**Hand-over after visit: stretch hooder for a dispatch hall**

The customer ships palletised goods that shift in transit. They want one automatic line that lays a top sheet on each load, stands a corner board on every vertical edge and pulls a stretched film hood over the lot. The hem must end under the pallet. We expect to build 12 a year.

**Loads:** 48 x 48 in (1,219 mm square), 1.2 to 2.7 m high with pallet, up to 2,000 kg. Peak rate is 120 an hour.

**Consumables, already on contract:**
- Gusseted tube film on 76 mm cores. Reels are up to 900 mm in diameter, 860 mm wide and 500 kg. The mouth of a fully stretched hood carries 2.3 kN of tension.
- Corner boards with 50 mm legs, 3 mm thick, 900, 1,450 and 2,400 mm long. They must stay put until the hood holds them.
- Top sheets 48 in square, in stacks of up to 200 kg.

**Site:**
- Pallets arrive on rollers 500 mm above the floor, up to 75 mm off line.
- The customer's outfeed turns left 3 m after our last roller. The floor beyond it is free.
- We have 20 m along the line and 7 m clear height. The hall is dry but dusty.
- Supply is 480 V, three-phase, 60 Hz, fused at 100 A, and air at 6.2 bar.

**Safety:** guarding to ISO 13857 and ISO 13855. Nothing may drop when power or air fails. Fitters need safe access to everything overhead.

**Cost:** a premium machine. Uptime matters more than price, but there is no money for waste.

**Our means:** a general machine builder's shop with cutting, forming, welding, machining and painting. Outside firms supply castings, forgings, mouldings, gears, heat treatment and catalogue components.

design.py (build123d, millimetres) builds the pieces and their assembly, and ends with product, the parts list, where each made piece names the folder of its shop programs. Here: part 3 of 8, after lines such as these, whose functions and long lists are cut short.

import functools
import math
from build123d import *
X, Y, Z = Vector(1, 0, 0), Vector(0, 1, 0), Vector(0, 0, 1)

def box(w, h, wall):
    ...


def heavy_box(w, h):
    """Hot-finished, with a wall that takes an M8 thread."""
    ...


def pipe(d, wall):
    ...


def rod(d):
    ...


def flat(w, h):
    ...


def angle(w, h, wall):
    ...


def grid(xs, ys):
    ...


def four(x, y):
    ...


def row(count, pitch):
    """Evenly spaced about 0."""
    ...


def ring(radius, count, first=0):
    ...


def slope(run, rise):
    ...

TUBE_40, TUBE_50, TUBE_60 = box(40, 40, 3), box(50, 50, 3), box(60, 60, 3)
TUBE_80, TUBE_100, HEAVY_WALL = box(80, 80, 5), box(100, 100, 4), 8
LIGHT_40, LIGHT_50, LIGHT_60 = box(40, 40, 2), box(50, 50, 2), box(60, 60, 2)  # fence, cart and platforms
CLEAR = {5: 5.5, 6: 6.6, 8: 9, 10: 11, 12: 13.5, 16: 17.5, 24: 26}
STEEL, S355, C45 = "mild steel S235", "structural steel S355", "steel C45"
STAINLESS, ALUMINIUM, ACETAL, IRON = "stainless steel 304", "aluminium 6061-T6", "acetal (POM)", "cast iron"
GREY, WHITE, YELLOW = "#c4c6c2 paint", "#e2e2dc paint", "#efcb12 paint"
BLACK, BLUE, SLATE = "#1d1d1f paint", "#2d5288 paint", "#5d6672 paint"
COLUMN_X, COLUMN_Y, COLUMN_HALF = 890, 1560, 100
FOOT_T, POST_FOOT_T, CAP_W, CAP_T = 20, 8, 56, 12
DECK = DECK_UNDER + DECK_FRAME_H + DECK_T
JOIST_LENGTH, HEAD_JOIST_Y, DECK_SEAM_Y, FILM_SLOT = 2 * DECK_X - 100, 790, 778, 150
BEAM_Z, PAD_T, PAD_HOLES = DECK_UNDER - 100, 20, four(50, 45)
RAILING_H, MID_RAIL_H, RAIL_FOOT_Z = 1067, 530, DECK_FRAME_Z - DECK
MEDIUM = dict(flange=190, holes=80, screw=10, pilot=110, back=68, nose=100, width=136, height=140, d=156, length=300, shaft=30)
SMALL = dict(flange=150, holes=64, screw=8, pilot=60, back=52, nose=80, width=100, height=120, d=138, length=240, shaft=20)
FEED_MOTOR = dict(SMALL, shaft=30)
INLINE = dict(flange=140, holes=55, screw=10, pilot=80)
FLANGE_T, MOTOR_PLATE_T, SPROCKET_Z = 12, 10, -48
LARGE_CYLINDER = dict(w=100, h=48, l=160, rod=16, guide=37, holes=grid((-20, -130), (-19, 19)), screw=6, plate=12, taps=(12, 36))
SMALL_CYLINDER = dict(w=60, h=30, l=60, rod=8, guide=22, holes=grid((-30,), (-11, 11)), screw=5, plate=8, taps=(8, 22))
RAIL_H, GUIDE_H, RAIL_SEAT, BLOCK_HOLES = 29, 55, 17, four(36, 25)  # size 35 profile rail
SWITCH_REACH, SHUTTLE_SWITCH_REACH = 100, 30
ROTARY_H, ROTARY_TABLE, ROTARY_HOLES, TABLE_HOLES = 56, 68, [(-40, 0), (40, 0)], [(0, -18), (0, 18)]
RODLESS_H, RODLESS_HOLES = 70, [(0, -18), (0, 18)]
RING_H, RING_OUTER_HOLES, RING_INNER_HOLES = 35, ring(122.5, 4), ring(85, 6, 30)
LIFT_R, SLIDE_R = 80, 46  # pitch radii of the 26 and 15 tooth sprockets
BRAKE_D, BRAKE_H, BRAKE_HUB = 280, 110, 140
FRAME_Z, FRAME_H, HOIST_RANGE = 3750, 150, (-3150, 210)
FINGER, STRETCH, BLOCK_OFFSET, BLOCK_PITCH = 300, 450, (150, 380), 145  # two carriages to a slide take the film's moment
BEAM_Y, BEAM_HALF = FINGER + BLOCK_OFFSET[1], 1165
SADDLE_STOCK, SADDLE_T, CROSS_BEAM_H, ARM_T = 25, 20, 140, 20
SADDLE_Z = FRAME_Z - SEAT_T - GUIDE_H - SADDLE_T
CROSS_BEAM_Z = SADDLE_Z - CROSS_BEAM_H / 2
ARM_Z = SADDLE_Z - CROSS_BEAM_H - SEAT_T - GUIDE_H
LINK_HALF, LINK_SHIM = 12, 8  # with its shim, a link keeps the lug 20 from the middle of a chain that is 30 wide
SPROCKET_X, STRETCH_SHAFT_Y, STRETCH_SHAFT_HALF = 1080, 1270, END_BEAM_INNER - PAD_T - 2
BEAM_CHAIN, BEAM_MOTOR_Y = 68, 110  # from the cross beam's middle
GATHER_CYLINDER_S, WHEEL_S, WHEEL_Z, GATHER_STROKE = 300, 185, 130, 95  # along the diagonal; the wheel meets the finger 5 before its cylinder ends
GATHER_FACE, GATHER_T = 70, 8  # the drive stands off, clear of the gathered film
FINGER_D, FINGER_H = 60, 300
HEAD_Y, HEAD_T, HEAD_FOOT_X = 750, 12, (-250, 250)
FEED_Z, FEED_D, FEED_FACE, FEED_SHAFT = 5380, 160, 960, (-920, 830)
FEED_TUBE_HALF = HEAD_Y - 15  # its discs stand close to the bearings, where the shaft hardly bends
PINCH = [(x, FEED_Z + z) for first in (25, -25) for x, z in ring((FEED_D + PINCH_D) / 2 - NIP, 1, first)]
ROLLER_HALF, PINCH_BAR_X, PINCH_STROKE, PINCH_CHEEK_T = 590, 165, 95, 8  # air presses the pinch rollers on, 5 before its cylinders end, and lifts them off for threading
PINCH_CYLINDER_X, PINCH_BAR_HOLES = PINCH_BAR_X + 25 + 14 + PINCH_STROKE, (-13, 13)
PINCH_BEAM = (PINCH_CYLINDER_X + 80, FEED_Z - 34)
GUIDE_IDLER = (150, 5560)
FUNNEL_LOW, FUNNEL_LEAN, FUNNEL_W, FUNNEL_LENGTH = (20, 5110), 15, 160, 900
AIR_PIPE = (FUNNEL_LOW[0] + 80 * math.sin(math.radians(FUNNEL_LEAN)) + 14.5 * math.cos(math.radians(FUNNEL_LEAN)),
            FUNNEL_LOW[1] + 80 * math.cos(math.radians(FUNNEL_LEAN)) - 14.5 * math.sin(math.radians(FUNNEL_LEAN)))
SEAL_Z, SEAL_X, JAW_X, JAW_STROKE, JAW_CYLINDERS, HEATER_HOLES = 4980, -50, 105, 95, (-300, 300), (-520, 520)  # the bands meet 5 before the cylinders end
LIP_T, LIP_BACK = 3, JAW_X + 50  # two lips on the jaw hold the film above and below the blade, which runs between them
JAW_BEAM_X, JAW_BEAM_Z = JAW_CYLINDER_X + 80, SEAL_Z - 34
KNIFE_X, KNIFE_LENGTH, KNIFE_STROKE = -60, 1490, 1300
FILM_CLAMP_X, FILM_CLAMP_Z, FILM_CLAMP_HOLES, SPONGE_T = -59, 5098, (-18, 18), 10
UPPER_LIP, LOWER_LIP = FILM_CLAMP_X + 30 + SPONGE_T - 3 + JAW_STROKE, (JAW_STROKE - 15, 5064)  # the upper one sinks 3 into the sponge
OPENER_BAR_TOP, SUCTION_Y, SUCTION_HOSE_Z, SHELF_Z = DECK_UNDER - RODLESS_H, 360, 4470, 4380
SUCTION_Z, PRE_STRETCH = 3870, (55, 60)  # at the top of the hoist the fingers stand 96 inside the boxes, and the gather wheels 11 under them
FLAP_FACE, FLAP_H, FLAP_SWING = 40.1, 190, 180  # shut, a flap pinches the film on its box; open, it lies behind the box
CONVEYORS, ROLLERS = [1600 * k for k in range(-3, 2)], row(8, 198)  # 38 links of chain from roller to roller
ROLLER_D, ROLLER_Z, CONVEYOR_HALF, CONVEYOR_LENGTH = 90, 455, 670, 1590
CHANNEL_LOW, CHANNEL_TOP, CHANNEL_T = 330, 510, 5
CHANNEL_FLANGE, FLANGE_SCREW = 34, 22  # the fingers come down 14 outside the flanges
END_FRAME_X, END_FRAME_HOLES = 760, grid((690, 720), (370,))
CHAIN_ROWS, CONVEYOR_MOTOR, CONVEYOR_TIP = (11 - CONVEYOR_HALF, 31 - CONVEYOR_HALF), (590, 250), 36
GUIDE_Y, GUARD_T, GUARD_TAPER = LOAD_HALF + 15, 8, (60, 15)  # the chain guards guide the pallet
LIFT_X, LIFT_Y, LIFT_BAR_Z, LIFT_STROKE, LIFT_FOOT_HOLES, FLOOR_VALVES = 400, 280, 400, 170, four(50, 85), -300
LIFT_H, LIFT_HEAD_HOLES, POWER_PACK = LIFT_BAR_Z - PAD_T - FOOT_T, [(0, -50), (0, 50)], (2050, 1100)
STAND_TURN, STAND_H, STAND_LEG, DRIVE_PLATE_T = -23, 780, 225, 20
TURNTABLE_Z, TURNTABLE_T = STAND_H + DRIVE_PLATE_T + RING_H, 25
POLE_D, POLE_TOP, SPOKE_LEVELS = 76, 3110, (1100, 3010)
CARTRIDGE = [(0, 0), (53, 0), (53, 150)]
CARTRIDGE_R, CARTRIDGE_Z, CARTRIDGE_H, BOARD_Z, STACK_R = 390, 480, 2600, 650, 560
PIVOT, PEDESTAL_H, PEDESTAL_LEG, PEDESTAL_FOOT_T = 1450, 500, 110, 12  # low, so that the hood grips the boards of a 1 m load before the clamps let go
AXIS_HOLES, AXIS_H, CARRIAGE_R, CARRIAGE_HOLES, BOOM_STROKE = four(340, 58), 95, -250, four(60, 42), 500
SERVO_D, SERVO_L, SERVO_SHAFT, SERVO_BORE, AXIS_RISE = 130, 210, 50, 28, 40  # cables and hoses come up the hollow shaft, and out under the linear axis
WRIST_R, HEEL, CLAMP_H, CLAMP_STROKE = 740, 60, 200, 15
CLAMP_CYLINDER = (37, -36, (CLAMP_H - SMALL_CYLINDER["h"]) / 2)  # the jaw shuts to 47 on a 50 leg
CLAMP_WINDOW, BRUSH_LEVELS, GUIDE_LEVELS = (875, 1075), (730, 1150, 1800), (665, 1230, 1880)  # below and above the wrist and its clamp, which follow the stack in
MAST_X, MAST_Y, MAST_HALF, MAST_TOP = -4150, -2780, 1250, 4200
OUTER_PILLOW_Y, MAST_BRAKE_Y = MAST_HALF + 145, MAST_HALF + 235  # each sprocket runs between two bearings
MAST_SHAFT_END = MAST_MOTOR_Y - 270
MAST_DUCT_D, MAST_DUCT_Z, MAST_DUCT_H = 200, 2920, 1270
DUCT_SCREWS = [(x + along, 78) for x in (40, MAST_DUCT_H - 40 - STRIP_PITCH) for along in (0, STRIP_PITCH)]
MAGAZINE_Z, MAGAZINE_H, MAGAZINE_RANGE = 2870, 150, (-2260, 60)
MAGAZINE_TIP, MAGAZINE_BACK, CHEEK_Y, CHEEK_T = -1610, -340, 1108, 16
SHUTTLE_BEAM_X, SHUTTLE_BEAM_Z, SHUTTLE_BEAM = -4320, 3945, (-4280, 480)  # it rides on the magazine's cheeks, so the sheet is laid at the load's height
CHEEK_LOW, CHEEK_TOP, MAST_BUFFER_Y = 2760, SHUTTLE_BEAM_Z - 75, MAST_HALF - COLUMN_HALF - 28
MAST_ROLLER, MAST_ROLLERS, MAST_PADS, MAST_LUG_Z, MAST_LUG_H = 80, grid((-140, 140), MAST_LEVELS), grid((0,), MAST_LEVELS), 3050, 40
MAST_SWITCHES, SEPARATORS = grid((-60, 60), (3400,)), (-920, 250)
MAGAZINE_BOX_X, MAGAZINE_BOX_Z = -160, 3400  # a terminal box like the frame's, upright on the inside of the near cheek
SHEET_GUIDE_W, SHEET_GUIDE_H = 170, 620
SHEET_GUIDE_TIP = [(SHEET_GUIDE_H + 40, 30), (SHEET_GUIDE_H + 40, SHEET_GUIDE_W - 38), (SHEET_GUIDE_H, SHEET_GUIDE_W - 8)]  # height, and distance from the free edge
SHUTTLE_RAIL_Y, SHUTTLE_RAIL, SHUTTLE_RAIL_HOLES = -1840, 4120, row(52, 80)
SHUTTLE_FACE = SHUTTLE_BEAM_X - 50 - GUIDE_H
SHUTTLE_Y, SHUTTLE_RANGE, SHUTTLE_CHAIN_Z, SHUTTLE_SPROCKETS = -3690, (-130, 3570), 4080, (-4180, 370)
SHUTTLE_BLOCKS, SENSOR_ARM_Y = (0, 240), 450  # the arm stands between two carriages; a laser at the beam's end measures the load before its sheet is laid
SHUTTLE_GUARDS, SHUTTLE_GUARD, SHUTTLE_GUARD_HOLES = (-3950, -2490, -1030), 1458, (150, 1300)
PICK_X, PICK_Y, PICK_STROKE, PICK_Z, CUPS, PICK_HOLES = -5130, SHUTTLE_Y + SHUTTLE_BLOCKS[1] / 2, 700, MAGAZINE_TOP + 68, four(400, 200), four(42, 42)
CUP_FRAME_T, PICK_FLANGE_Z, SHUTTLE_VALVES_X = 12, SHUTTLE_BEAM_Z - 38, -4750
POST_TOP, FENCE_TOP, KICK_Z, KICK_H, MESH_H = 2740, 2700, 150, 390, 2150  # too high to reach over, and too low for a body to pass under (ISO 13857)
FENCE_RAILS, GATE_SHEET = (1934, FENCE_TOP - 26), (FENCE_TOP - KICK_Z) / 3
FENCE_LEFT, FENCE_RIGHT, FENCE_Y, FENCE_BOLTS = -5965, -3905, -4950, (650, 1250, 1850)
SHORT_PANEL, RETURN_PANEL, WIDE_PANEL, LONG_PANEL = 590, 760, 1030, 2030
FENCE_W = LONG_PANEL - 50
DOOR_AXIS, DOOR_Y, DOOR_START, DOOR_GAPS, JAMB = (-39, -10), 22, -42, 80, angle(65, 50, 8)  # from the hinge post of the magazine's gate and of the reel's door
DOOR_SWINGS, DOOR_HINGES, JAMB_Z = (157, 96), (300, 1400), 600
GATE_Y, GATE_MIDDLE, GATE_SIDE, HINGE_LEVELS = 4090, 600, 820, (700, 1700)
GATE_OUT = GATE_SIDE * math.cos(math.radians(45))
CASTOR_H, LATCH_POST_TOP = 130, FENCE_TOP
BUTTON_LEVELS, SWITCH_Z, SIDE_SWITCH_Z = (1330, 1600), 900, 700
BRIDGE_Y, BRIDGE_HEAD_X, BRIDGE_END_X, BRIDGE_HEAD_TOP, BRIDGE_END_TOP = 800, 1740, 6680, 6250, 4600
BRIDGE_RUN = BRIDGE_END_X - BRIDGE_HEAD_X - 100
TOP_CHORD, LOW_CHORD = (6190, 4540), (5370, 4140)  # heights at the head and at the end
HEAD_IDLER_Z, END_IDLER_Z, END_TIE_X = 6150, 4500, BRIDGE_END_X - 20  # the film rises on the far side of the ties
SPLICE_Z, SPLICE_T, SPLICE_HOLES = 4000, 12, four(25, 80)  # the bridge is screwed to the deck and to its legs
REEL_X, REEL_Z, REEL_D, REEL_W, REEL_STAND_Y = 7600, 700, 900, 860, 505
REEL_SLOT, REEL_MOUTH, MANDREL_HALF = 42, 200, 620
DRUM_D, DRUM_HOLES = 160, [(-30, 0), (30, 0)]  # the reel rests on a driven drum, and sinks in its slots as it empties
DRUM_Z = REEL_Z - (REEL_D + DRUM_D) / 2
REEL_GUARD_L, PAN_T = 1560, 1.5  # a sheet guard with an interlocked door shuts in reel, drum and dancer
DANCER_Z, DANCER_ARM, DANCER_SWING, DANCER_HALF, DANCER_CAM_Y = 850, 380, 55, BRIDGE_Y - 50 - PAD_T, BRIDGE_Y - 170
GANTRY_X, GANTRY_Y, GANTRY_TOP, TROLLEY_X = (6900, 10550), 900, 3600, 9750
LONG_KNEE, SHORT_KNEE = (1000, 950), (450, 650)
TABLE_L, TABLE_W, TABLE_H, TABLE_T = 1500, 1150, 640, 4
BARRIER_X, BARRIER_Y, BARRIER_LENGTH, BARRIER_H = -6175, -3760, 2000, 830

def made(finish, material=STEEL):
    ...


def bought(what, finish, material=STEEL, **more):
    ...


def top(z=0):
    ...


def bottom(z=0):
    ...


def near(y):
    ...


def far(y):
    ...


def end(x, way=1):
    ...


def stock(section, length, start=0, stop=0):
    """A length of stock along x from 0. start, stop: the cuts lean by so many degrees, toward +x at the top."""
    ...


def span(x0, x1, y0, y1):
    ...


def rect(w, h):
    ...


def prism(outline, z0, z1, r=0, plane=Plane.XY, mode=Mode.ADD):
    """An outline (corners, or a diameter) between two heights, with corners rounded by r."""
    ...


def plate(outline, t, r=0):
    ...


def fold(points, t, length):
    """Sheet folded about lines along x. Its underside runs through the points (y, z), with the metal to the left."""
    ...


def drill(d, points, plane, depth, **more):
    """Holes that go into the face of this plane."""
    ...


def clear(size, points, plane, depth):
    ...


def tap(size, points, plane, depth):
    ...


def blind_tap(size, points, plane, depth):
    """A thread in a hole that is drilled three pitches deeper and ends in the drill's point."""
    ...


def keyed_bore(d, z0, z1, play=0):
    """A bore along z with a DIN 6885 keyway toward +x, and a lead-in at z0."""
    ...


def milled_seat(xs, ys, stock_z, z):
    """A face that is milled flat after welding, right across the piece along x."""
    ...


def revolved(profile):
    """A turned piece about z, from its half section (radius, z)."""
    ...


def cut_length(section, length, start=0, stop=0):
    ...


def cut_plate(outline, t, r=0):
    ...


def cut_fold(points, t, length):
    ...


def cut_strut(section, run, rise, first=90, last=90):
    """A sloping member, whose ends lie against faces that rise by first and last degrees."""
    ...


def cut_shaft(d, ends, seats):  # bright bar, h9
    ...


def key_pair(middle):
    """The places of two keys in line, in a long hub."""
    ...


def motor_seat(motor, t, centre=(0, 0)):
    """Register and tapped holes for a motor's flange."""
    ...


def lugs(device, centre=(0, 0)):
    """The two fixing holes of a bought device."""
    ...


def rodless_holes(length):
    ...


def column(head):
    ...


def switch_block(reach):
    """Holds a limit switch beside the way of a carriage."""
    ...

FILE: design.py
@made("steel", C45)
def make_stretch_shaft():
    return cut_shaft(30, (-STRETCH_SHAFT_HALF, STRETCH_SHAFT_HALF), (12 - SPROCKET_X, 55, 105, SPROCKET_X - 12))


@made(GREY)
def make_cross_beam():
    return cut_length(heavy_box(80, CROSS_BEAM_H), 2 * BEAM_HALF)


SADDLE_SEAT, SADDLE_W, SADDLE_HALF = (-42, 40), 148, BLOCK_PITCH / 2 + 52


@made(GREY)
def make_saddle():
    with BuildPart() as p:
        plate(span(-SADDLE_HALF, SADDLE_HALF, SADDLE_SEAT[0], SADDLE_SEAT[0] + SADDLE_W), SADDLE_STOCK, 6)
        milled_seat((-SADDLE_HALF, SADDLE_HALF), SADDLE_SEAT, SADDLE_STOCK, SADDLE_T)
        clear(8, [(u + x, v) for u, v in BLOCK_HOLES for x in row(2, BLOCK_PITCH)], top(SADDLE_T), SADDLE_T)
    return p.part


def chain_lug(run_middle):
    """Stands on a slide, and takes a link of the upper or of the lower run."""
    with BuildPart() as p:
        plate([(-45, 0), (45, 0), (20, run_middle + SLIDE_R + 20), (-20, run_middle + SLIDE_R + 20)], 10)
        clear(10, [(0, run_middle - SLIDE_R), (0, run_middle + SLIDE_R)], top(10), 10)
    return p.part


@made(GREY)
def make_saddle_lug():
    return chain_lug(FRAME_Z + FRAME_H / 2 - SADDLE_Z)


@made(GREY)
def make_finger_lug():
    return chain_lug(CROSS_BEAM_Z - ARM_Z)


@made(GREY)
def make_link_shim():
    with BuildPart() as p:
        plate(rect(40, 28), LINK_SHIM, 6)
        clear(10, [(0, 0)], top(LINK_SHIM), LINK_SHIM)
    return p.part


@made(GREY)
def make_motor_plate():
    with BuildPart() as p:
        plate(rect(196, 196), MOTOR_PLATE_T, 10)
        motor_seat(MEDIUM, MOTOR_PLATE_T)
    return p.part


@made(GREY)
def make_motor_spacer():
    return cut_length(flat(BEAM_MOTOR_Y - MOTOR_PLATE_T - 40, 16), 50)


def diagonal(s, across):
    return ((s - across) * math.sqrt(0.5), (s + across) * math.sqrt(0.5))


@made(GREY, S355)
def make_finger_arm():
    x, y = BLOCK_OFFSET
    with BuildPart() as p:
        plate([(-32, -32), (36, -32), (370, 285), (370, 325), (x + 70, y + 75), (x + 70, y + 102), (x - 70, y + 102), (x - BLOCK_PITCH - 55, y + 45), (x - BLOCK_PITCH - 55, y - 50), (-32, 40)], ARM_T, 15)
        clear(16, [(0, 0)], top(ARM_T), ARM_T)
        clear(8, [(x + u - back, y + v) for u, v in BLOCK_HOLES for back in (0, BLOCK_PITCH)], top(ARM_T), ARM_T)
        tap(6, [diagonal(GATHER_CYLINDER_S - u, v) for u, v in LARGE_CYLINDER["holes"]], top(ARM_T), ARM_T)
    return p.part


@made("polished stainless steel", STAINLESS)
def make_finger():
    r = FINGER_D / 2
    with BuildPart() as p:
        revolved([(0, 0), (r - 1, 0), (r, 1), (r, FINGER_H - 90), (r - 12, FINGER_H - 8), (r - 20, FINGER_H), (0, FINGER_H)])
        blind_tap(16, [(0, 0)], bottom(), 30)
    return p.part


def gather_bracket(hand):
    back, under, holes = GATHER_CYLINDER_S - 14 - GATHER_T, GATHER_FACE - GATHER_T, SMALL["holes"]
    with BuildPart() as p:
        fold([(hand * s, across) for s, across in ((WHEEL_S - 80, under), (back, under), (back, -30))][::hand], GATHER_T, WHEEL_Z + 78)
        drill(SMALL["pilot"] + 0.4, [(WHEEL_Z - 2, hand * WHEEL_S)], top(GATHER_FACE), GATHER_T)
        tap(8, [(WHEEL_Z - 2 + u, hand * WHEEL_S + v) for u, v in four(holes, holes)], top(GATHER_FACE), GATHER_T)
        clear(6, [(z - 2, 0) for z in LARGE_CYLINDER["taps"]], near(back) if hand > 0 else far(-back), GATHER_T)
    return p.part


@made(GREY)
def make_right_gather_bracket():
    return gather_bracket(1)


@made(GREY)
def make_left_gather_bracket():
    return gather_bracket(-1)


# ================================================================ film head and opener

HEAD_SCREWS = [(PINCH_BEAM[0] - 55, PINCH_BEAM[1]), (PINCH_BEAM[0] + 55, PINCH_BEAM[1]), GUIDE_IDLER, (SEAL_X - 22, SEAL_Z), (SEAL_X + 22, SEAL_Z), (JAW_BEAM_X - 55, JAW_BEAM_Z), (JAW_BEAM_X + 55, JAW_BEAM_Z),
               AIR_PIPE, (-AIR_PIPE[0], AIR_PIPE[1]), *[(FILM_CLAMP_X + x, FILM_CLAMP_Z) for x in FILM_CLAMP_HOLES]]


@made(GREY)
def make_head_plate():  # one takes the feed motor, the other the bearing
    with BuildPart() as p:
        plate([(-330, DECK), (340, DECK), (340, 5150), (465, 5300), (465, 5400), (220, 5620), (-110, 5620), (-330, 5150)], HEAD_T)
        clear(10, HEAD_SCREWS, top(HEAD_T), HEAD_T)
        motor_seat(FEED_MOTOR, HEAD_T, (0, FEED_Z))
    return p.part


@made(GREY)
def make_head_foot():
    with BuildPart() as p:
        plate(span(-320, 320, HEAD_Y + HEAD_T, HEAD_JOIST_Y + 30), HEAD_T)
        clear(8, [(x, HEAD_JOIST_Y) for x in HEAD_FOOT_X], top(HEAD_T), HEAD_T)
    return p.part


@made("steel", S355)
def make_feed_shaft():
    return cut_shaft(30, FEED_SHAFT, (-HEAD_Y - HEAD_T - 60,))


@made("steel")
def make_feed_roller_disc():
    with BuildPart() as p:
        plate(129.7, 10)
        drill(30.3, [(0, 0)], top(10), 10)
        drill(10, [(45, 0)], top(10), 10)  # vent
    return p.part


@made("steel")
def make_feed_roller_tube():
    return cut_length(pipe(140, 5), 2 * FEED_TUBE_HALF)


@made("black rubber", "rubber NBR")
def make_feed_roller_sleeve():
    return cut_length(pipe(FEED_D, 9.9), FEED_FACE)


@made("aluminium", ALUMINIUM)
def make_fixed_seal_bar():
    with BuildPart() as p:
        stock(flat(80, 50), 2 * HEAD_Y)
        for face in (end(0, -1), end(2 * HEAD_Y)):
            blind_tap(10, [(-22, 0), (22, 0)], face, 22)
        tap(8, [(HEAD_Y + u, SEAL_X - KNIFE_X) for u, _ in rodless_holes(KNIFE_LENGTH)], top(25), 50)
        blind_tap(6, [(HEAD_Y + y, 0) for y in HEATER_HOLES], near(-40), 17)
    return p.part


@made("aluminium", ALUMINIUM)
def make_moving_seal_bar():
    holes = [(550 + y, z - LARGE_CYLINDER["h"] / 2) for y in JAW_CYLINDERS for z in LARGE_CYLINDER["taps"]]
    with BuildPart() as p:
        stock(flat(50, 50), 1100)
        clear(6, holes, far(25), 50)
        drill(11, holes, far(25), 6, flat=True)
        blind_tap(6, [(550 + y, 0) for y in HEATER_HOLES], far(25), 17)
    return p.part


@made("aluminium", ALUMINIUM)
def make_film_clamp_bar():
    with BuildPart() as p:
        stock(flat(60, 20), 2 * HEAD_Y)
        for face in (end(0, -1), end(2 * HEAD_Y)):
            blind_tap(10, [(x, 0) for x in FILM_CLAMP_HOLES], face, 22)
        drill(16, [(HEAD_Y - KNIFE_STROKE / 2, FILM_CLAMP_X - KNIFE_X + v) for _, v in RODLESS_HOLES], top(10), 20)  # over the screws of the parked knife
    return p.part


@bought("self-adhesive silicone sponge strip 20 x 10 x 1100", "#b8402a plastic", "foam")
def make_clamp_sponge():
    return cut_plate(rect(1100, 20), SPONGE_T)


@made("stainless steel", STAINLESS)
def make_upper_lip():
    back, high = LIP_BACK + LIP_T, FILM_CLAMP_Z + 1 - SEAL_Z
    with BuildPart() as p:
        fold([(-UPPER_LIP, high), (-back, high), (-back, -25)], LIP_T, 1100)
        clear(6, [(550 + y, z - LARGE_CYLINDER["h"] / 2) for y in JAW_CYLINDERS for z in LARGE_CYLINDER["taps"]], near(-back), LIP_T)
    return p.part


@made("stainless steel", STAINLESS)
def make_lower_lip():
    return cut_plate(span(LOWER_LIP[0], LIP_BACK, -550, 550), LIP_T)


@made("aluminium", ALUMINIUM)
def make_jaw_beam():
    with BuildPart() as p:
        stock(flat(160, 20), 2 * HEAD_Y)
        for face in (end(0, -1), end(2 * HEAD_Y)):
            blind_tap(10, [(-55, 0), (55, 0)], face, 22)
        tap(6, [(HEAD_Y + y + v, 80 + u) for y in JAW_CYLINDERS for u, v in LARGE_CYLINDER["holes"]], top(10), 20)
    return p.part


@made("aluminium", ALUMINIUM)
def make_pinch_bar():
    with BuildPart() as p:
        stock(flat(50, 50), 2 * ROLLER_HALF)
        clear(6, [(ROLLER_HALF + y, z - LARGE_CYLINDER["h"] / 2) for y in JAW_CYLINDERS for z in LARGE_CYLINDER["taps"]], far(25), 50)
        for face in (end(0, -1), end(2 * ROLLER_HALF)):
            blind_tap(10, [(0, z) for z in PINCH_BAR_HOLES], face, 22)
    return p.part


PINCH_SCREWS = PINCH + [(PINCH_BAR_X, FEED_Z + z) for z in PINCH_BAR_HOLES]


@made(GREY)
def make_pinch_cheek():
    with BuildPart() as p:
        plate([(x, FEED_Z + z) for x, z in ((75, -70), (125, -70), (190, -32), (190, 32), (125, 70), (75, 70))], PINCH_CHEEK_T, 8)
        clear(10, PINCH_SCREWS, top(PINCH_CHEEK_T), PINCH_CHEEK_T)
    return p.part


KNIFE_EDGE, KNIFE_BEVEL, KNIFE_T, KNIFE_HOLES = [(35, -60), (85, 0), (35, 60)], 20, 2, [(v, u) for u, v in RODLESS_HOLES]


@made("stainless steel", "stainless steel 420")
def make_knife():
    with BuildPart() as p:
        plate([(-30, -60), *KNIFE_EDGE, (-30, 60)], KNIFE_T)
        clear(8, KNIFE_HOLES, top(KNIFE_T), KNIFE_T)
        for a, b in zip(KNIFE_EDGE, KNIFE_EDGE[1:]):
            edge = (Vector(*b) - Vector(*a)).normalized()
            split(bisect_by=Plane(a, edge, Z + edge.cross(Z) * math.tan(math.radians(KNIFE_BEVEL))), keep=Keep.BOTTOM)
    return p.part


@made("stainless steel", STAINLESS)
def make_funnel_plate():
    return cut_plate(rect(FUNNEL_LENGTH, FUNNEL_W), 2, 10)


@made("stainless steel", STAINLESS)
def make_air_pipe():
    length = 2 * HEAD_Y - 40
    with BuildPart() as p:
        stock(pipe(25, 2), length)
        drill(2, [(length / 2 + y, 0) for y in row(9, 100)], bottom(-12.5), 3)  # nozzles
        drill(8, [(120, 0)], top(12.5), 4)  # air inlet
    return p.part


@made("stainless steel", STAINLESS)
def make_air_pipe_end():
    with BuildPart() as p:
        stock(flat(30, 30), 20)
        tap(10, [(0, 0)], end(20), 20)
    return p.part


@made(GREY)
def make_opener_bar():
    reach = HEAD_JOIST_Y + 45
    holes = [(reach + way * HEAD_JOIST_Y + v, 0) for way in (-1, 1) for _, v in RODLESS_HOLES]
    with BuildPart() as p:
        stock(TUBE_60, 2 * reach)
        clear(8, holes, top(30), 3)
        drill(15, holes, bottom(-30), 3)  # for the screw heads
    return p.part


@made(GREY)
def make_suction_box():
    with BuildPart() as p:
        stock(box(140, 80, 3), OPENER_BAR_TOP - SUCTION_Z)
        drill(8, grid(range(20, 441, 60), row(4, 32)), top(40), 3)
        drill(32, [(SUCTION_HOSE_Z - SUCTION_Z, 0)], bottom(-40), 3)  # hose
    return p.part


@made(GREY)
def make_suction_box_cap():
    return cut_plate(rect(78, 138), 3, 5)


@made(GREY)
def make_rotary_seat():
    with BuildPart() as p:
        plate(rect(110, 78), 10)
        tap(8, ROTARY_HOLES, top(10), 10)
    return p.part


@made("stainless steel", STAINLESS)
def make_flap_arm():
    with BuildPart() as p:
        plate(span(-FLAP_FACE, 22, -30, 30), 6)
        clear(6, TABLE_HOLES, top(6), 6)
    return p.part


@made("stainless steel", STAINLESS)
def make_flap():
    return cut_plate(span(-115, 34, 0, FLAP_H), 2, 8)


# ================================================================ conveyors and load lift

GUARD_SCREWS, SKIRT_X, SKIRT_LENGTH, SKIRT_SCREWS = (-650, -200, 200, 650), 440, 320, (40, 200)


@made(GREY)
def make_conveyor_channel():
    middle, holes = CONVEYOR_LENGTH / 2, [(way * x, z) for way in (-1, 1) for x, z in END_FRAME_HOLES]
    with BuildPart() as p:
        fold([(CHANNEL_FLANGE, CHANNEL_TOP), (0, CHANNEL_TOP), (0, CHANNEL_LOW), (CHANNEL_FLANGE, CHANNEL_LOW)], CHANNEL_T, CONVEYOR_LENGTH)
        drill(20.4, [(middle + x, ROLLER_Z) for x in ROLLERS], near(0), CHANNEL_T)
        clear(10, [(middle + x, z) for x, z in holes], near(0), CHANNEL_T)
        tap(8, [(middle + x, FLANGE_SCREW) for x in GUARD_SCREWS], top(CHANNEL_TOP), CHANNEL_T)
        tap(5, [(middle - SKIRT_X - x, -FLANGE_SCREW) for x in SKIRT_SCREWS], bottom(CHANNEL_LOW), CHANNEL_T)
    return p.part


@made(GREY)
def make_conveyor_end_frame():
    half, holes = CONVEYOR_HALF, [(z - POST_FOOT_T, END_FRAME_X - x) for x, z in END_FRAME_HOLES]
    with BuildPart() as p:
        fold([(-half, 90), (-half, 0), (half, 0), (half, 90)], 4, 390)
        clear(10, holes, near(-half), 4)
        clear(10, [(u, -v) for u, v in holes], far(half), 4)
        drill(40, [(60, -500), (60, 500)], top(4), 4)  # cables
        drill(200, [(200, y) for y in row(4, 300)], top(4), 4)  # hand holes
    return p.part


@made(GREY)
def make_conveyor_foot():
    with BuildPart() as p:
        plate(span(-100, 20, -CONVEYOR_HALF - 40, CONVEYOR_HALF + 40), POST_FOOT_T, 8)
        drill(14, [(-50, -560), (-50, 560)], top(POST_FOOT_T), POST_FOOT_T)
    return p.part

@made(GREY)
def make_conveyor_motor_plate():  # it stands on two anchored feet, which take the chain's pull
    with BuildPart() as p:
        plate(span(-98, END_FRAME_X - 4 - CONVEYOR_MOTOR[0], POST_FOOT_T - CONVEYOR_MOTOR[1], 98), MOTOR_PLATE_T)
        motor_seat(MEDIUM, MOTOR_PLATE_T)
    return p.part


@made(YELLOW)
def make_conveyor_chain_guard():  # both ends are tapered, so that a pallet doesn't catch at a joint
    lip, (run, back) = CONVEYOR_HALF - GUIDE_Y, GUARD_TAPER
    with BuildPart() as p:
        plate([(0, -CHANNEL_FLANGE), (CONVEYOR_LENGTH, -CHANNEL_FLANGE), (CONVEYOR_LENGTH, lip - back), (CONVEYOR_LENGTH - run, lip), (run, lip), (0, lip - back)], GUARD_T)
        clear(8, [(CONVEYOR_LENGTH / 2 + x, -FLANGE_SCREW) for x in GUARD_SCREWS], top(GUARD_T), GUARD_T)
    return p.part


@made(YELLOW)
def make_entry_guide():  # centres a pallet that comes up to 85 off line
    return cut_plate([(0, 0), (0, 170), (-300, 170), (-300, 70)], 20, 10)


@made(YELLOW)
def make_motor_chain_guard():
    with BuildPart() as p:
        fold([(-CHANNEL_FLANGE, 0), (-6, 0), (-6, -170)], 2, SKIRT_LENGTH)
        clear(5, [(x, -FLANGE_SCREW) for x in SKIRT_SCREWS], top(2), 2)
    return p.part


@made(GREY)
def make_lift_base():
    with BuildPart() as p:
        plate(rect(980, 800), FOOT_T, 20)
        for way in (-1, 1):
            prism(span(way * 110, way * 300, -240, 240), 0, FOOT_T, 30, mode=Mode.SUBTRACT)
        tap(12, [(x + u, y + v) for x, y in [(0, 0), *four(LIFT_X, LIFT_Y)] for u, v in LIFT_FOOT_HOLES], top(FOOT_T), FOOT_T)
        tap(6, lugs("valves", (0, FLOOR_VALVES)), top(FOOT_T), FOOT_T)
        drill(22, four(220, 340), top(FOOT_T), FOOT_T)
    return p.part


def lift_bar(length, screws):
    with BuildPart() as p:
        stock(TUBE_80, length)
        for face in (top(40), bottom(-40)):
            drill(28, [(length / 2 + y, 0) for y in screws], face, 5)  # for the screw heads
    return p.part


@made(YELLOW)
def make_lift_bar():
    return lift_bar(1100, [y + v for y in (-LIFT_Y, LIFT_Y) for _, v in LIFT_HEAD_HOLES])


@made(YELLOW)
def make_lift_head():
    return lift_bar(300, [0])


@made(YELLOW)
def make_guide_pad():  # sits on a guide rod or on the ram
    with BuildPart() as p:
        plate(rect(76, 150), PAD_T, 8)
        clear(12, LIFT_HEAD_HOLES, top(PAD_T), PAD_T)
        clear(16, [(0, 0)], top(PAD_T), PAD_T)
    return p.part


@made(YELLOW)
def make_lift_tie():
    low = LIFT_BAR_Z - LIFT_STROKE
    prongs = [point for x in (LIFT_X, 0, -LIFT_X) for point in ((x + 35, low), (x + 35, LIFT_BAR_Z), (x - 35, LIFT_BAR_Z), (x - 35, low))]
    return cut_plate([(-LIFT_X - 35, low - 140), (LIFT_X + 35, low - 140), *prongs[1:-1]], 12, 6)


# ================================================================ carousels and placing arms

def drive_plate(side):
    with BuildPart() as p:
        plate(rect(side, side), DRIVE_PLATE_T, 8)
        motor_seat(INLINE, DRIVE_PLATE_T)
        tap(12, RING_OUTER_HOLES, top(DRIVE_PLATE_T), DRIVE_PLATE_T)
    return p.part


@made(WHITE)
def make_stand_leg():
    return cut_length(TUBE_50, STAND_H)


@made(WHITE)
def make_stand_rail():
    return cut_length(TUBE_50, 2 * STAND_LEG - 50)


@made(WHITE)
def make_stand_panel():
    return cut_plate(rect(2 * STAND_LEG - 50, 450), 2)


@made(WHITE)
def make_stand_top():
    return drive_plate(2 * STAND_LEG + 54)


def turning_hub(outline, r=0):
    with BuildPart() as p:
        plate(outline, TURNTABLE_T, r)
        keyed_bore(SERVO_SHAFT, 0, TURNTABLE_T)
        clear(10, RING_INNER_HOLES, top(TURNTABLE_T), TURNTABLE_T)
        if r:
            tap(8, AXIS_HOLES, top(TURNTABLE_T), TURNTABLE_T)
    return p.part


@made(GREY, S355)
def make_turntable():
    return turning_hub(204)


@made("#8f8c7e paint")
def make_carousel_pole():
    return cut_length(pipe(POLE_D, 4), POLE_TOP - TURNTABLE_Z - TURNTABLE_T)


@made(WHITE)
def make_pole_cap():
    return cut_plate(POLE_D, 3)


@made(WHITE)
def make_spoke_collar():
    with BuildPart() as p:
        plate(140, 8)
        drill(POLE_D + 0.3, [(0, 0)], top(8), 8)
    return p.part


@made(WHITE)
def make_spoke():
    return cut_length(TUBE_60, CARTRIDGE_R - POLE_D / 2)


@made(WHITE)
def make_cartridge_half():
    return cut_fold(CARTRIDGE, 2, CARTRIDGE_H)


@made(WHITE)
def make_lower_cartridge_half():  # the clamp reaches in between this and the upper one
    return cut_fold(CARTRIDGE, 2, CLAMP_WINDOW[0] - CARTRIDGE_Z)


@made(WHITE)
def make_upper_cartridge_half():
    return cut_fold(CARTRIDGE, 2, CARTRIDGE_Z + CARTRIDGE_H - CLAMP_WINDOW[1])


@made(WHITE)
def make_cartridge_floor():
    return cut_plate(span(2, 175, -51, 51), 4, 4)


@made(WHITE)
def make_board_guide():  # a pair leaves 74 for boards that are 71 wide
    return cut_length(flat(14, 20), 130)


@made(GREY)
def make_pedestal_foot():
    with BuildPart() as p:
        plate(rect(360, 360), PEDESTAL_FOOT_T, 20)
        drill(22, ring(145, 4), top(PEDESTAL_FOOT_T), PEDESTAL_FOOT_T)  # 3/4 in anchors, between the legs
        drill(180, [(0, 0)], top(PEDESTAL_FOOT_T), PEDESTAL_FOOT_T)  # for the driver of the servo's screws
    return p.part


@made(GREY)
def make_pedestal_leg():
    return cut_length(TUBE_60, PEDESTAL_H - PEDESTAL_FOOT_T)


@made(GREY)
def make_pedestal_top():
    return drive_plate(310)


@made(GREY, S355)
def make_arm_bed():
    half = [(-370, -75), (-130, -75), (-60, -110), (60, -110), (130, -75), (370, -75)]
    return turning_hub(half + [(-x, -y) for x, y in half], 15)


@made(GREY)
def make_boom_plate():
    with BuildPart() as p:
        plate(rect(160, 112), 10, 6)
        clear(8, CARRIAGE_HOLES, top(10), 10)
    return p.part


@made(GREY)
def make_boom():
    return cut_length(TUBE_60, WRIST_R + 30 - CARRIAGE_R + 70)


@made(GREY)
def make_clamp_foot():  # in the frame of the board's heel
    with BuildPart() as p:
        plate([(-88, -22), (-22, -88), (45, -21), (45, 0), (0, 0), (0, 45), (-21, 45)], 10)
        clear(6, [(diagonal(-HEEL, 0)[0] - v * math.sqrt(0.5), diagonal(-HEEL, 0)[1] + v * math.sqrt(0.5)) for _, v in TABLE_HOLES], top(10), 10)
    return p.part


@made(GREY)
def make_clamp_shelf():
    x, y, _ = CLAMP_CYLINDER
    with BuildPart() as p:
        plate(span(-15, x, y - 30, -5), 10)
        tap(5, [(x + u, y + v) for u, v in SMALL_CYLINDER["holes"]], top(10), 10)
    return p.part


@made(GREY)
def make_clamp_vee():
    return cut_length(angle(50, 50, 5), CLAMP_H)


@made("stainless steel", STAINLESS)
def make_clamp_jaw():  # set in its slots 0.5 less proud of the vee than a board is thick, so it takes one board
    middle, half = SMALL_CYLINDER["h"] / 2, CLAMP_H / 2 - 25
    with BuildPart() as p:
        plate([(-20, middle - 25), (20, middle - half), (2.5 - CLAMP_CYLINDER[1], middle - half), (2.5 - CLAMP_CYLINDER[1], middle + half), (20, middle + half), (-20, middle + 25)], 4, 2)
        with BuildSketch():
            with Locations(*[(0, z) for z in SMALL_CYLINDER["taps"]]):
                SlotCenterToCenter(5, CLEAR[5])
        extrude(amount=4, mode=Mode.SUBTRACT)
    return p.part


# ================================================================ top sheet dispenser

@made(GREY)
def make_mast_column():
    return column(MAST_TOP)


@made(GREY)
def make_mast_base_beam():
    return cut_length(box(150, 200, 6), 1400)


@made(GREY)
def make_mast_gusset():
    return cut_plate([(0, 0), (640, 0), (640, 20), (20, 610), (0, 610)], 12)


@made(GREY)
def make_mast_cross_beam():
    half = MAST_HALF - COLUMN_HALF
    with BuildPart() as p:
        stock(box(100, 150, 6), 2 * half)
        clear(12, [(half + way * MAST_BUFFER_Y, 0) for way in (-1, 1)], top(75), 6)
    return p.part


@made(GREY)
def make_mast_cap():
    with BuildPart() as p:
        plate(span(-115, 260, MAST_HALF - MAST_BRAKE_Y - 15, 200), PAD_T, 10)
        prism(rect(188, 188), 0, PAD_T, 10, mode=Mode.SUBTRACT)
        drill(50, [(2 * LIFT_R, 0)], top(PAD_T), PAD_T)
    return p.part


@made("steel", C45)
def make_mast_shaft():  # one for each half: its outer end takes the motor or the safety brake
    return cut_shaft(40, (MAST_SHAFT_END, -1), (*key_pair(-MAST_BRAKE_Y - BRAKE_HUB / 2), 12 - MAST_HALF, -35))


@made(WHITE)
def make_mast_duct_half():  # one is welded to the mast, the other is its cover
    with BuildPart() as p:
        fold([(-95, MAST_DUCT_D - 2), (-95, 0), (95, 0)], 2, MAST_DUCT_H)
        clear(6, DUCT_SCREWS, top(2), 2)
    return p.part


@made(YELLOW)
def make_near_chain_guard():
    return cut_fold([(0, 0), (80, 0), (80, 60)], 2, 1350)


@made(YELLOW)
def make_far_chain_guard():
    return cut_fold([(0, 0), (200, 0), (200, 100)], 2, 2900)


@made(GREY)
def make_magazine_cheek():
    top_edge = MAGAZINE_Z + MAGAZINE_H
    with BuildPart() as p:
        plate([(-750, MAGAZINE_Z), (-330, CHEEK_LOW), (210, CHEEK_LOW), (210, CHEEK_TOP), (-220, CHEEK_TOP), (-220, top_edge + 60), (MAGAZINE_BACK + 10, top_edge), (-750, top_edge)], CHEEK_T)
        clear(24, MAST_ROLLERS, top(CHEEK_T), CHEEK_T)
        tap(18, MAST_SWITCHES, top(CHEEK_T), CHEEK_T)
        tap(6, [(MAGAZINE_BOX_X, MAGAZINE_BOX_Z + along) for along, _ in lugs("frame box")], top(CHEEK_T), CHEEK_T)
        clear(12, MAST_PADS, top(CHEEK_T), CHEEK_T)
    return p.part


@made("white plastic", ACETAL)
def make_slide_pad():  # runs 1.5 clear of its column, which may bow
    high = MAST_HALF - COLUMN_HALF - CHEEK_Y - CHEEK_T - 1.5
    with BuildPart() as p:
        revolved([(0, 0), (29, 0), (30, 1), (30, high - 2), (28, high), (0, high)])
        tap(12, [(0, 0)], top(high), high)
    return p.part


@made(GREY)
def make_magazine_lug():
    with BuildPart() as p:
        stock(flat(60, MAST_LUG_H), MAST_HALF - CHEEK_Y - CHEEK_T + 35)
        tap(16, [(MAST_HALF - CHEEK_Y - CHEEK_T, 0)], top(MAST_LUG_H / 2), MAST_LUG_H)
    return p.part


MAGAZINE_TUBE = box(60, MAGAZINE_H, 3)


@made(GREY)
def make_magazine_arm():
    return cut_length(box(60, MAGAZINE_H, 6), MAGAZINE_BACK - MAGAZINE_TIP)


@made(GREY)
def make_magazine_beam():
    return cut_length(MAGAZINE_TUBE, 2 * (CHEEK_Y - 60))


@made(GREY)
def make_magazine_rib():
    return cut_length(MAGAZINE_TUBE, MAGAZINE_BACK - MAGAZINE_TIP - 120)


@made(WHITE)
def make_magazine_deck():
    return cut_plate(span(MAGAZINE_TIP - 35, MAGAZINE_BACK, -CHEEK_Y - 35, CHEEK_Y + 35), 4, 20)


@made(WHITE)
def make_sheet_guide():
    with BuildPart() as p:
        fold([(0, SHEET_GUIDE_W), (0, 0), (60, 0)], 4, SHEET_GUIDE_H)
        prism([(x, SHEET_GUIDE_W - v) for x, v in [(SHEET_GUIDE_H, 0), *SHEET_GUIDE_TIP][::-1]], -4, 0, plane=Plane.XZ)
    return p.part


@made(GREY)
def make_back_guide():
    return cut_plate([(0, 0), (300, 0), (300, 720), (0, 520)], 4)


@made(GREY)
def make_low_guide():
    return cut_plate(span(0, 220, 0, 290), 4)


@made(WHITE)
def make_separator_plate():  # leaves 1255 for a 48 in sheet
    with BuildPart() as p:
        plate(span(-145, 15, 0, 400), 6)
        prism(span(-75, -15, 220, 350), 0, 6, 25, mode=Mode.SUBTRACT)
        drill(45, [(-45, 70)], top(6), 6)
    return p.part


@made(WHITE)
def make_separator_rod():
    return cut_length(flat(24, 12), 230)


@made(GREY)
def make_mast_flag():
    return cut_plate(rect(40, 60), 8, 4)


@made(WHITE)
def make_shuttle_switch_block():
    return switch_block(SHUTTLE_SWITCH_REACH)


@made(WHITE)
def make_shuttle_beam():
    first = SHUTTLE_BEAM[0]
    with BuildPart() as p:
        stock(heavy_box(100, 150), SHUTTLE_BEAM[1] - first)
        tap(8, [(SHUTTLE_RAIL_Y + y - first, 0) for y in SHUTTLE_RAIL_HOLES], far(50), HEAVY_WALL)
        tap(6, [(start + y - first, -20) for start, y in grid(SHUTTLE_GUARDS, SHUTTLE_GUARD_HOLES)], top(75), HEAVY_WALL)
        tap(6, [(40, 0), (140, 0)], bottom(-75), HEAVY_WALL)
    return p.part


@made(GREY)
def make_shuttle_motor_spacer():
    return cut_length(TUBE_100, 75)


@made(GREY)
def make_shuttle_motor_plate():
    with BuildPart() as p:
        plate(span(-75, 75, SHUTTLE_BEAM_Z - 60 - SHUTTLE_CHAIN_Z, 75), MOTOR_PLATE_T, 8)
        motor_seat(INLINE, MOTOR_PLATE_T)
    return p.part


@made(GREY)
def make_idler_plate():
    return cut_plate(span(-40, 40, SHUTTLE_BEAM_Z - 50 - SHUTTLE_CHAIN_Z, 40), 15, 8)


@made(YELLOW)
def make_shuttle_drive_guard():
    with BuildPart() as p:
        fold([(330, 320), (0, 320), (0, 0), (190, 0)], 2, 170)
        clear(6, [(120, 50), (120, 150)], top(2), 2)
    return p.part


@made(YELLOW)
def make_shuttle_chain_guard():
    with BuildPart() as p:
        fold([(-45, 0), (20, 0), (20, 130), (125, 130), (125, 60)], 2, SHUTTLE_GUARD)
        clear(6, [(y, -20) for y in SHUTTLE_GUARD_HOLES], top(2), 2)
    return p.part


@made(GREY)
def make_shuttle_plate():
    lug, far_end = SHUTTLE_CHAIN_Z - SLIDE_R - SHUTTLE_BEAM_Z, SHUTTLE_BLOCKS[1] + 65
    with BuildPart() as p:
        plate([(-65, -65), (far_end, -65), (far_end, 65), (25, 65), (25, lug + 20), (-25, lug + 20), (-25, 65), (-65, 65)], 12, 8)
        clear(8, [(x + u, v) for x in SHUTTLE_BLOCKS for u, v in BLOCK_HOLES], top(12), 12)
        clear(10, [(0, lug)], top(12), 12)
    return p.part


@made(WHITE)
def make_shuttle_arm():
    root = SHUTTLE_FACE - 12
    with BuildPart() as p:
        stock(TUBE_100, root - PICK_X - 65)
        tap(6, lugs("valves", (root - SHUTTLE_VALVES_X, 0)), far(50), 4)
    return p.part


@made(GREY)
def make_pick_cylinder_plate():
    with BuildPart() as p:
        plate(rect(130, 116), 12)
        drill(40, [(0, 0)], top(12), 12)
        tap(8, PICK_HOLES, top(12), 12)
    return p.part


@made("aluminium", "aluminium 5052-H32")
def make_cup_frame():
    x, y = CUPS[-1]
    half = [(x + 25, -y - 25), (x + 25, y + 25), (x - 25, y + 25), (x - 25, 35), (25 - x, 35), (25 - x, y + 25)]
    with BuildPart() as p:
        plate(half + [(-u, -v) for u, v in half], CUP_FRAME_T, 12)
        tap(10, CUPS, top(CUP_FRAME_T), CUP_FRAME_T)
        clear(12, [(0, 0)], top(CUP_FRAME_T), CUP_FRAME_T)
    return p.part


# ================================================================ guards

@made(YELLOW)
def make_post_foot():
    with BuildPart() as p:
        plate(rect(170, 100), POST_FOOT_T, 30)
        drill(14, [(-64, 0), (0, 0), (64, 0)], top(POST_FOOT_T), POST_FOOT_T)
    return p.part


@made(YELLOW)
def make_fence_post():
    holes = [(z - POST_FOOT_T, 0) for z in FENCE_BOLTS]
    with BuildPart() as p:
        stock(TUBE_50, POST_TOP - POST_FOOT_T)
        clear(5, holes, bottom(-25), 3)
        drill(15, holes, top(25), 3)  # for the screw heads
    return p.part


@made(BLACK)
def make_black_post():
    return cut_length(LIGHT_50, FENCE_TOP - POST_FOOT_T)


STILE = FENCE_TOP - 40 - KICK_Z


@made(BLACK)
def make_stile():
    return cut_length(LIGHT_40, STILE)


@made(BLACK)
def make_gate_jamb():  # a door shuts against its short leg
    with BuildPart() as p:
        stock(JAMB, FENCE_BOLTS[-1] + 50 - JAMB_Z)
        tap(6, lugs("switch", (SWITCH_Z - JAMB_Z, 30)), near(0), JAMB["wall"])
        tap(5, [(z - JAMB_Z, DOOR_Y + 20 + JAMB["wall"]) for z in FENCE_BOLTS], top(JAMB["wall"]), JAMB["wall"])
    return p.part


@made(BLACK)
def make_castor_stile():
    return cut_length(LIGHT_40, FENCE_TOP - 40 - CASTOR_H - CAP_T)


@made(BLACK)
def make_front_fence_rail():
    return cut_length(LIGHT_40, FENCE_W)


@made(BLACK)
def make_wide_fence_rail():
    return cut_length(LIGHT_40, WIDE_PANEL - 50)


@made(BLACK)
def make_return_fence_rail():
    return cut_length(LIGHT_40, RETURN_PANEL - 50)


@made(BLACK)
def make_short_fence_rail():
    return cut_length(LIGHT_40, SHORT_PANEL - 50)


@made(BLACK)
def make_fence_brace():
    return cut_strut(LIGHT_40, WIDE_PANEL - 50, 1300)


@made(BLACK)
def make_front_kick_plate():
    return cut_plate(span(0, FENCE_W, 0, KICK_H), 2)


@made(BLACK)
def make_wide_kick_plate():
    return cut_plate(span(0, WIDE_PANEL - 50, 0, KICK_H), 2)


@made(BLACK)
def make_return_kick_plate():
    return cut_plate(span(0, RETURN_PANEL - 50, 0, KICK_H), 2)


@made(BLACK)
def make_short_kick_plate():
    return cut_plate(span(0, SHORT_PANEL - 50, 0, KICK_H), 2)


@made(BLACK)
def make_gate_sheet():  # three of them, one on another, close a gate; cut back over the end stiles, for hinges and switch actuators
    half = GATE_MIDDLE / 2
    edge = half + GATE_OUT - 28
    with BuildPart() as p:
        fold([(half + GATE_OUT, GATE_OUT), (half, 0), (-half, 0), (-half - GATE_OUT, GATE_OUT)], 1.5, GATE_SHEET)
        for way in (-1, 1):
            prism(span(540, 790, way * edge, way * (edge + 40)), 500, 600, mode=Mode.SUBTRACT)
    return p.part


GATE_MITRE = 20 * math.tan(math.radians(22.5))


@made(BLACK)
def make_gate_middle_rail():
    return cut_length(LIGHT_40, GATE_MIDDLE - 2 * GATE_MITRE, 22.5, -22.5)


@made(BLACK)
def make_gate_side_rail():
    return cut_length(LIGHT_40, GATE_SIDE - GATE_MITRE, 22.5, 0)


@made(BLACK)
def make_latch_plate():
    return cut_plate(span(0, 210, 0, 180), 3, 10)


def latch_post(switches, stations):
    with BuildPart() as p:
        stock(box(80, 80, 6), LATCH_POST_TOP - POST_FOOT_T)
        tap(6, [hole for device, levels in (("switch", switches), ("buttons", stations)) for z in levels for hole in lugs(device, (z - POST_FOOT_T, 0))], top(40), 6)
    return p.part


@made(YELLOW)
def make_latch_post():
    return latch_post((SWITCH_Z,), BUTTON_LEVELS[:1])


@made(YELLOW)
def make_control_post():
    return latch_post((SWITCH_Z, SIDE_SWITCH_Z), BUTTON_LEVELS)


@made(YELLOW)
def make_barrier_post():
    return cut_length(TUBE_100, BARRIER_H - POST_FOOT_T)


@made(YELLOW)
def make_barrier_rail():
    return cut_length(TUBE_100, BARRIER_LENGTH + 200)


@made(YELLOW)
def make_barrier_low_rail():
    return cut_length(box(50, 150, 3), BARRIER_LENGTH - 100)


# ================================================================ film bridge, reel stand, gantry, platforms

def bridge_post(foot, head, idlers):
    holes = [(z - foot, 0) for z in idlers]
    with BuildPart() as p:
        stock(TUBE_100, head - foot)
        clear(10, holes, bottom(-50), 4)
        drill(18, holes, top(50), 4)  # for the screw heads
    return p.part


@made(WHITE)
def make_bridge_head_post():
    return bridge_post(DECK + PAD_T + SPLICE_T, BRIDGE_HEAD_TOP, (HEAD_IDLER_Z,))


@made(WHITE)
def make_bridge_end_post():
    return bridge_post(SPLICE_Z + SPLICE_T + PAD_T, BRIDGE_END_TOP, (END_IDLER_Z,))


@made(WHITE)
def make_bridge_leg():
    return cut_length(TUBE_100, SPLICE_Z - FOOT_T)


@made(WHITE)
def make_splice_plate():
    with BuildPart() as p:
        plate(rect(110, 200), SPLICE_T, 8)
        drill(SPLICE_T, [*SPLICE_HOLES, (0, 0)], top(SPLICE_T), SPLICE_T)
    return p.part


@made(WHITE)
def make_splice_pad():
    with BuildPart() as p:
        plate(rect(110, 200), PAD_T, 8)
        tap(10, SPLICE_HOLES, top(PAD_T), PAD_T)
    return p.part


@made(YELLOW)
def make_leg_guard():
    return cut_fold([(0, 0), (220, 0), (220, 90)], 2, 700)


@made(WHITE)
def make_top_chord():
    return cut_strut(box(80, 80, 3), BRIDGE_RUN, TOP_CHORD[1] - TOP_CHORD[0])


@made(WHITE)
def make_low_chord():
    return cut_strut(TUBE_60, BRIDGE_RUN, LOW_CHORD[1] - LOW_CHORD[0])


def chord_face(chord, half, x):
    """The point at x of a chord's upper (half > 0) or lower face, and the chord's slope."""
    rise = chord[1] - chord[0]
    return (x, chord[0] + rise * (x - BRIDGE_HEAD_X - 50) / BRIDGE_RUN + half * math.hypot(BRIDGE_RUN, rise) / BRIDGE_RUN), slope(BRIDGE_RUN, rise)


WEBS = {"head": (2450, 2450), "long": (5120, 5620), "middle": (6250, 6020), "end": (6330, 6540)}  # x at the low and at the top chord


def web(name):
    (low, first), (high, last) = chord_face(LOW_CHORD, 30, WEBS[name][0]), chord_face(TOP_CHORD, -40, WEBS[name][1])
    return cut_strut(TUBE_40, high[0] - low[0], high[1] - low[1], first, last)


@made(WHITE)
def make_head_web():
    return web("head")


@made(WHITE)
def make_long_web():
    return web("long")


@made(WHITE)
def make_middle_web():
    return web("middle")


@made(WHITE)
def make_end_web():
    return web("end")


@made(WHITE)
def make_bridge_tie():
    return cut_length(TUBE_60, 2 * BRIDGE_Y - 100)


@made(GREY)
def make_reel_stand():
    empty, throat, head = DRUM_Z + DRUM_D / 2 + 40, REEL_Z + 30, REEL_Z + 150
    with BuildPart() as p:
        plate([(-170, FOOT_T), (170, FOOT_T), (REEL_MOUTH / 2 + 15, head), (-REEL_MOUTH / 2 - 15, head)], 12)
        with BuildSketch():
            with Locations((0, head)):
                SlotCenterToCenter(2 * (head - empty), REEL_SLOT, rotation=90)
            Polygon((-REEL_SLOT / 2, throat), (REEL_SLOT / 2, throat), (REEL_MOUTH / 2, head), (-REEL_MOUTH / 2, head), align=None)  # leads the mandrel in
        extrude(amount=12, mode=Mode.SUBTRACT)
        clear(10, [(x, DRUM_Z) for x, _ in DRUM_HOLES], top(12), 12)
    return p.part


@made("#8d939a paint")
def make_reel_guard_pan():  # two of them, one on the other, are as high as a stile
    return cut_fold([(25, STILE / 2), (0, STILE / 2), (0, 0), (25, 0)], PAN_T, REEL_GUARD_L)


@made(GREY, S355)
def make_dancer_shaft():
    return cut_length(rod(30), 2 * (DANCER_HALF - 2))


@made(GREY)
def make_dancer_arm():
    with BuildPart() as p:
        plate(span(-30, DANCER_ARM + 25, -30, 30), 8, 15)
        drill(30.3, [(0, 0)], top(8), 8)
        clear(10, [(DANCER_ARM, 0)], top(8), 8)
    return p.part


@made(GREY)
def make_dancer_cam():  # 3 off centre: its sensor reads the dancer's angle and trims the drum's speed
    with BuildPart() as p:
        plate(84, 20)
        drill(30.3, [(-3, 0)], top(20), 20)
    return p.part


@made(WHITE)
def make_dancer_stop():
    return cut_length(rod(20), BRIDGE_Y - 50 - ROLLER_HALF + 10)


@made("steel", C45)
def make_reel_mandrel():
    return cut_length(rod(40), 2 * MANDREL_HALF)


@made(WHITE)
def make_gantry_post():
    return cut_length(TUBE_100, GANTRY_TOP - FOOT_T)


@made(WHITE)
def make_gantry_long_beam():
    return cut_length(box(100, 150, 4), GANTRY_X[1] - GANTRY_X[0] - 100)


@made(WHITE)
def make_gantry_cross_beam():
    return cut_length(box(100, 150, 4), 2 * GANTRY_Y - 100)


@made(WHITE)
def make_long_knee():
    return cut_strut(box(80, 80, 3), *LONG_KNEE, 90, 0)


@made(WHITE)
def make_short_knee():
    return cut_strut(box(80, 80, 3), *SHORT_KNEE, 90, 0)


MONORAIL = GANTRY_X[1] - GANTRY_X[0] + 100


@made(WHITE)
def make_monorail():
    return cut_length(box(60, 120, 5), MONORAIL)


@made(WHITE)
def make_monorail_flange():
    return cut_length(flat(140, 12), MONORAIL)


@made(WHITE)
def make_trolley_stop():
    return cut_plate(rect(40, 120), 12)


@made(WHITE)
def make_table_leg():
    return cut_length(LIGHT_60, TABLE_H)


@made(WHITE)
def make_table_long_rail():
    return cut_length(LIGHT_60, TABLE_L - 130)


@made(WHITE)
def make_table_short_rail():
    return cut_length(LIGHT_60, TABLE_W - 130)


@made(WHITE)
def make_table_top():
    return cut_plate(rect(TABLE_L - 4, TABLE_W - 4), TABLE_T, 6)


@made(YELLOW, S355)
def make_platform_post():
    return cut_length(box(40, 40, 4), RAILING_H)
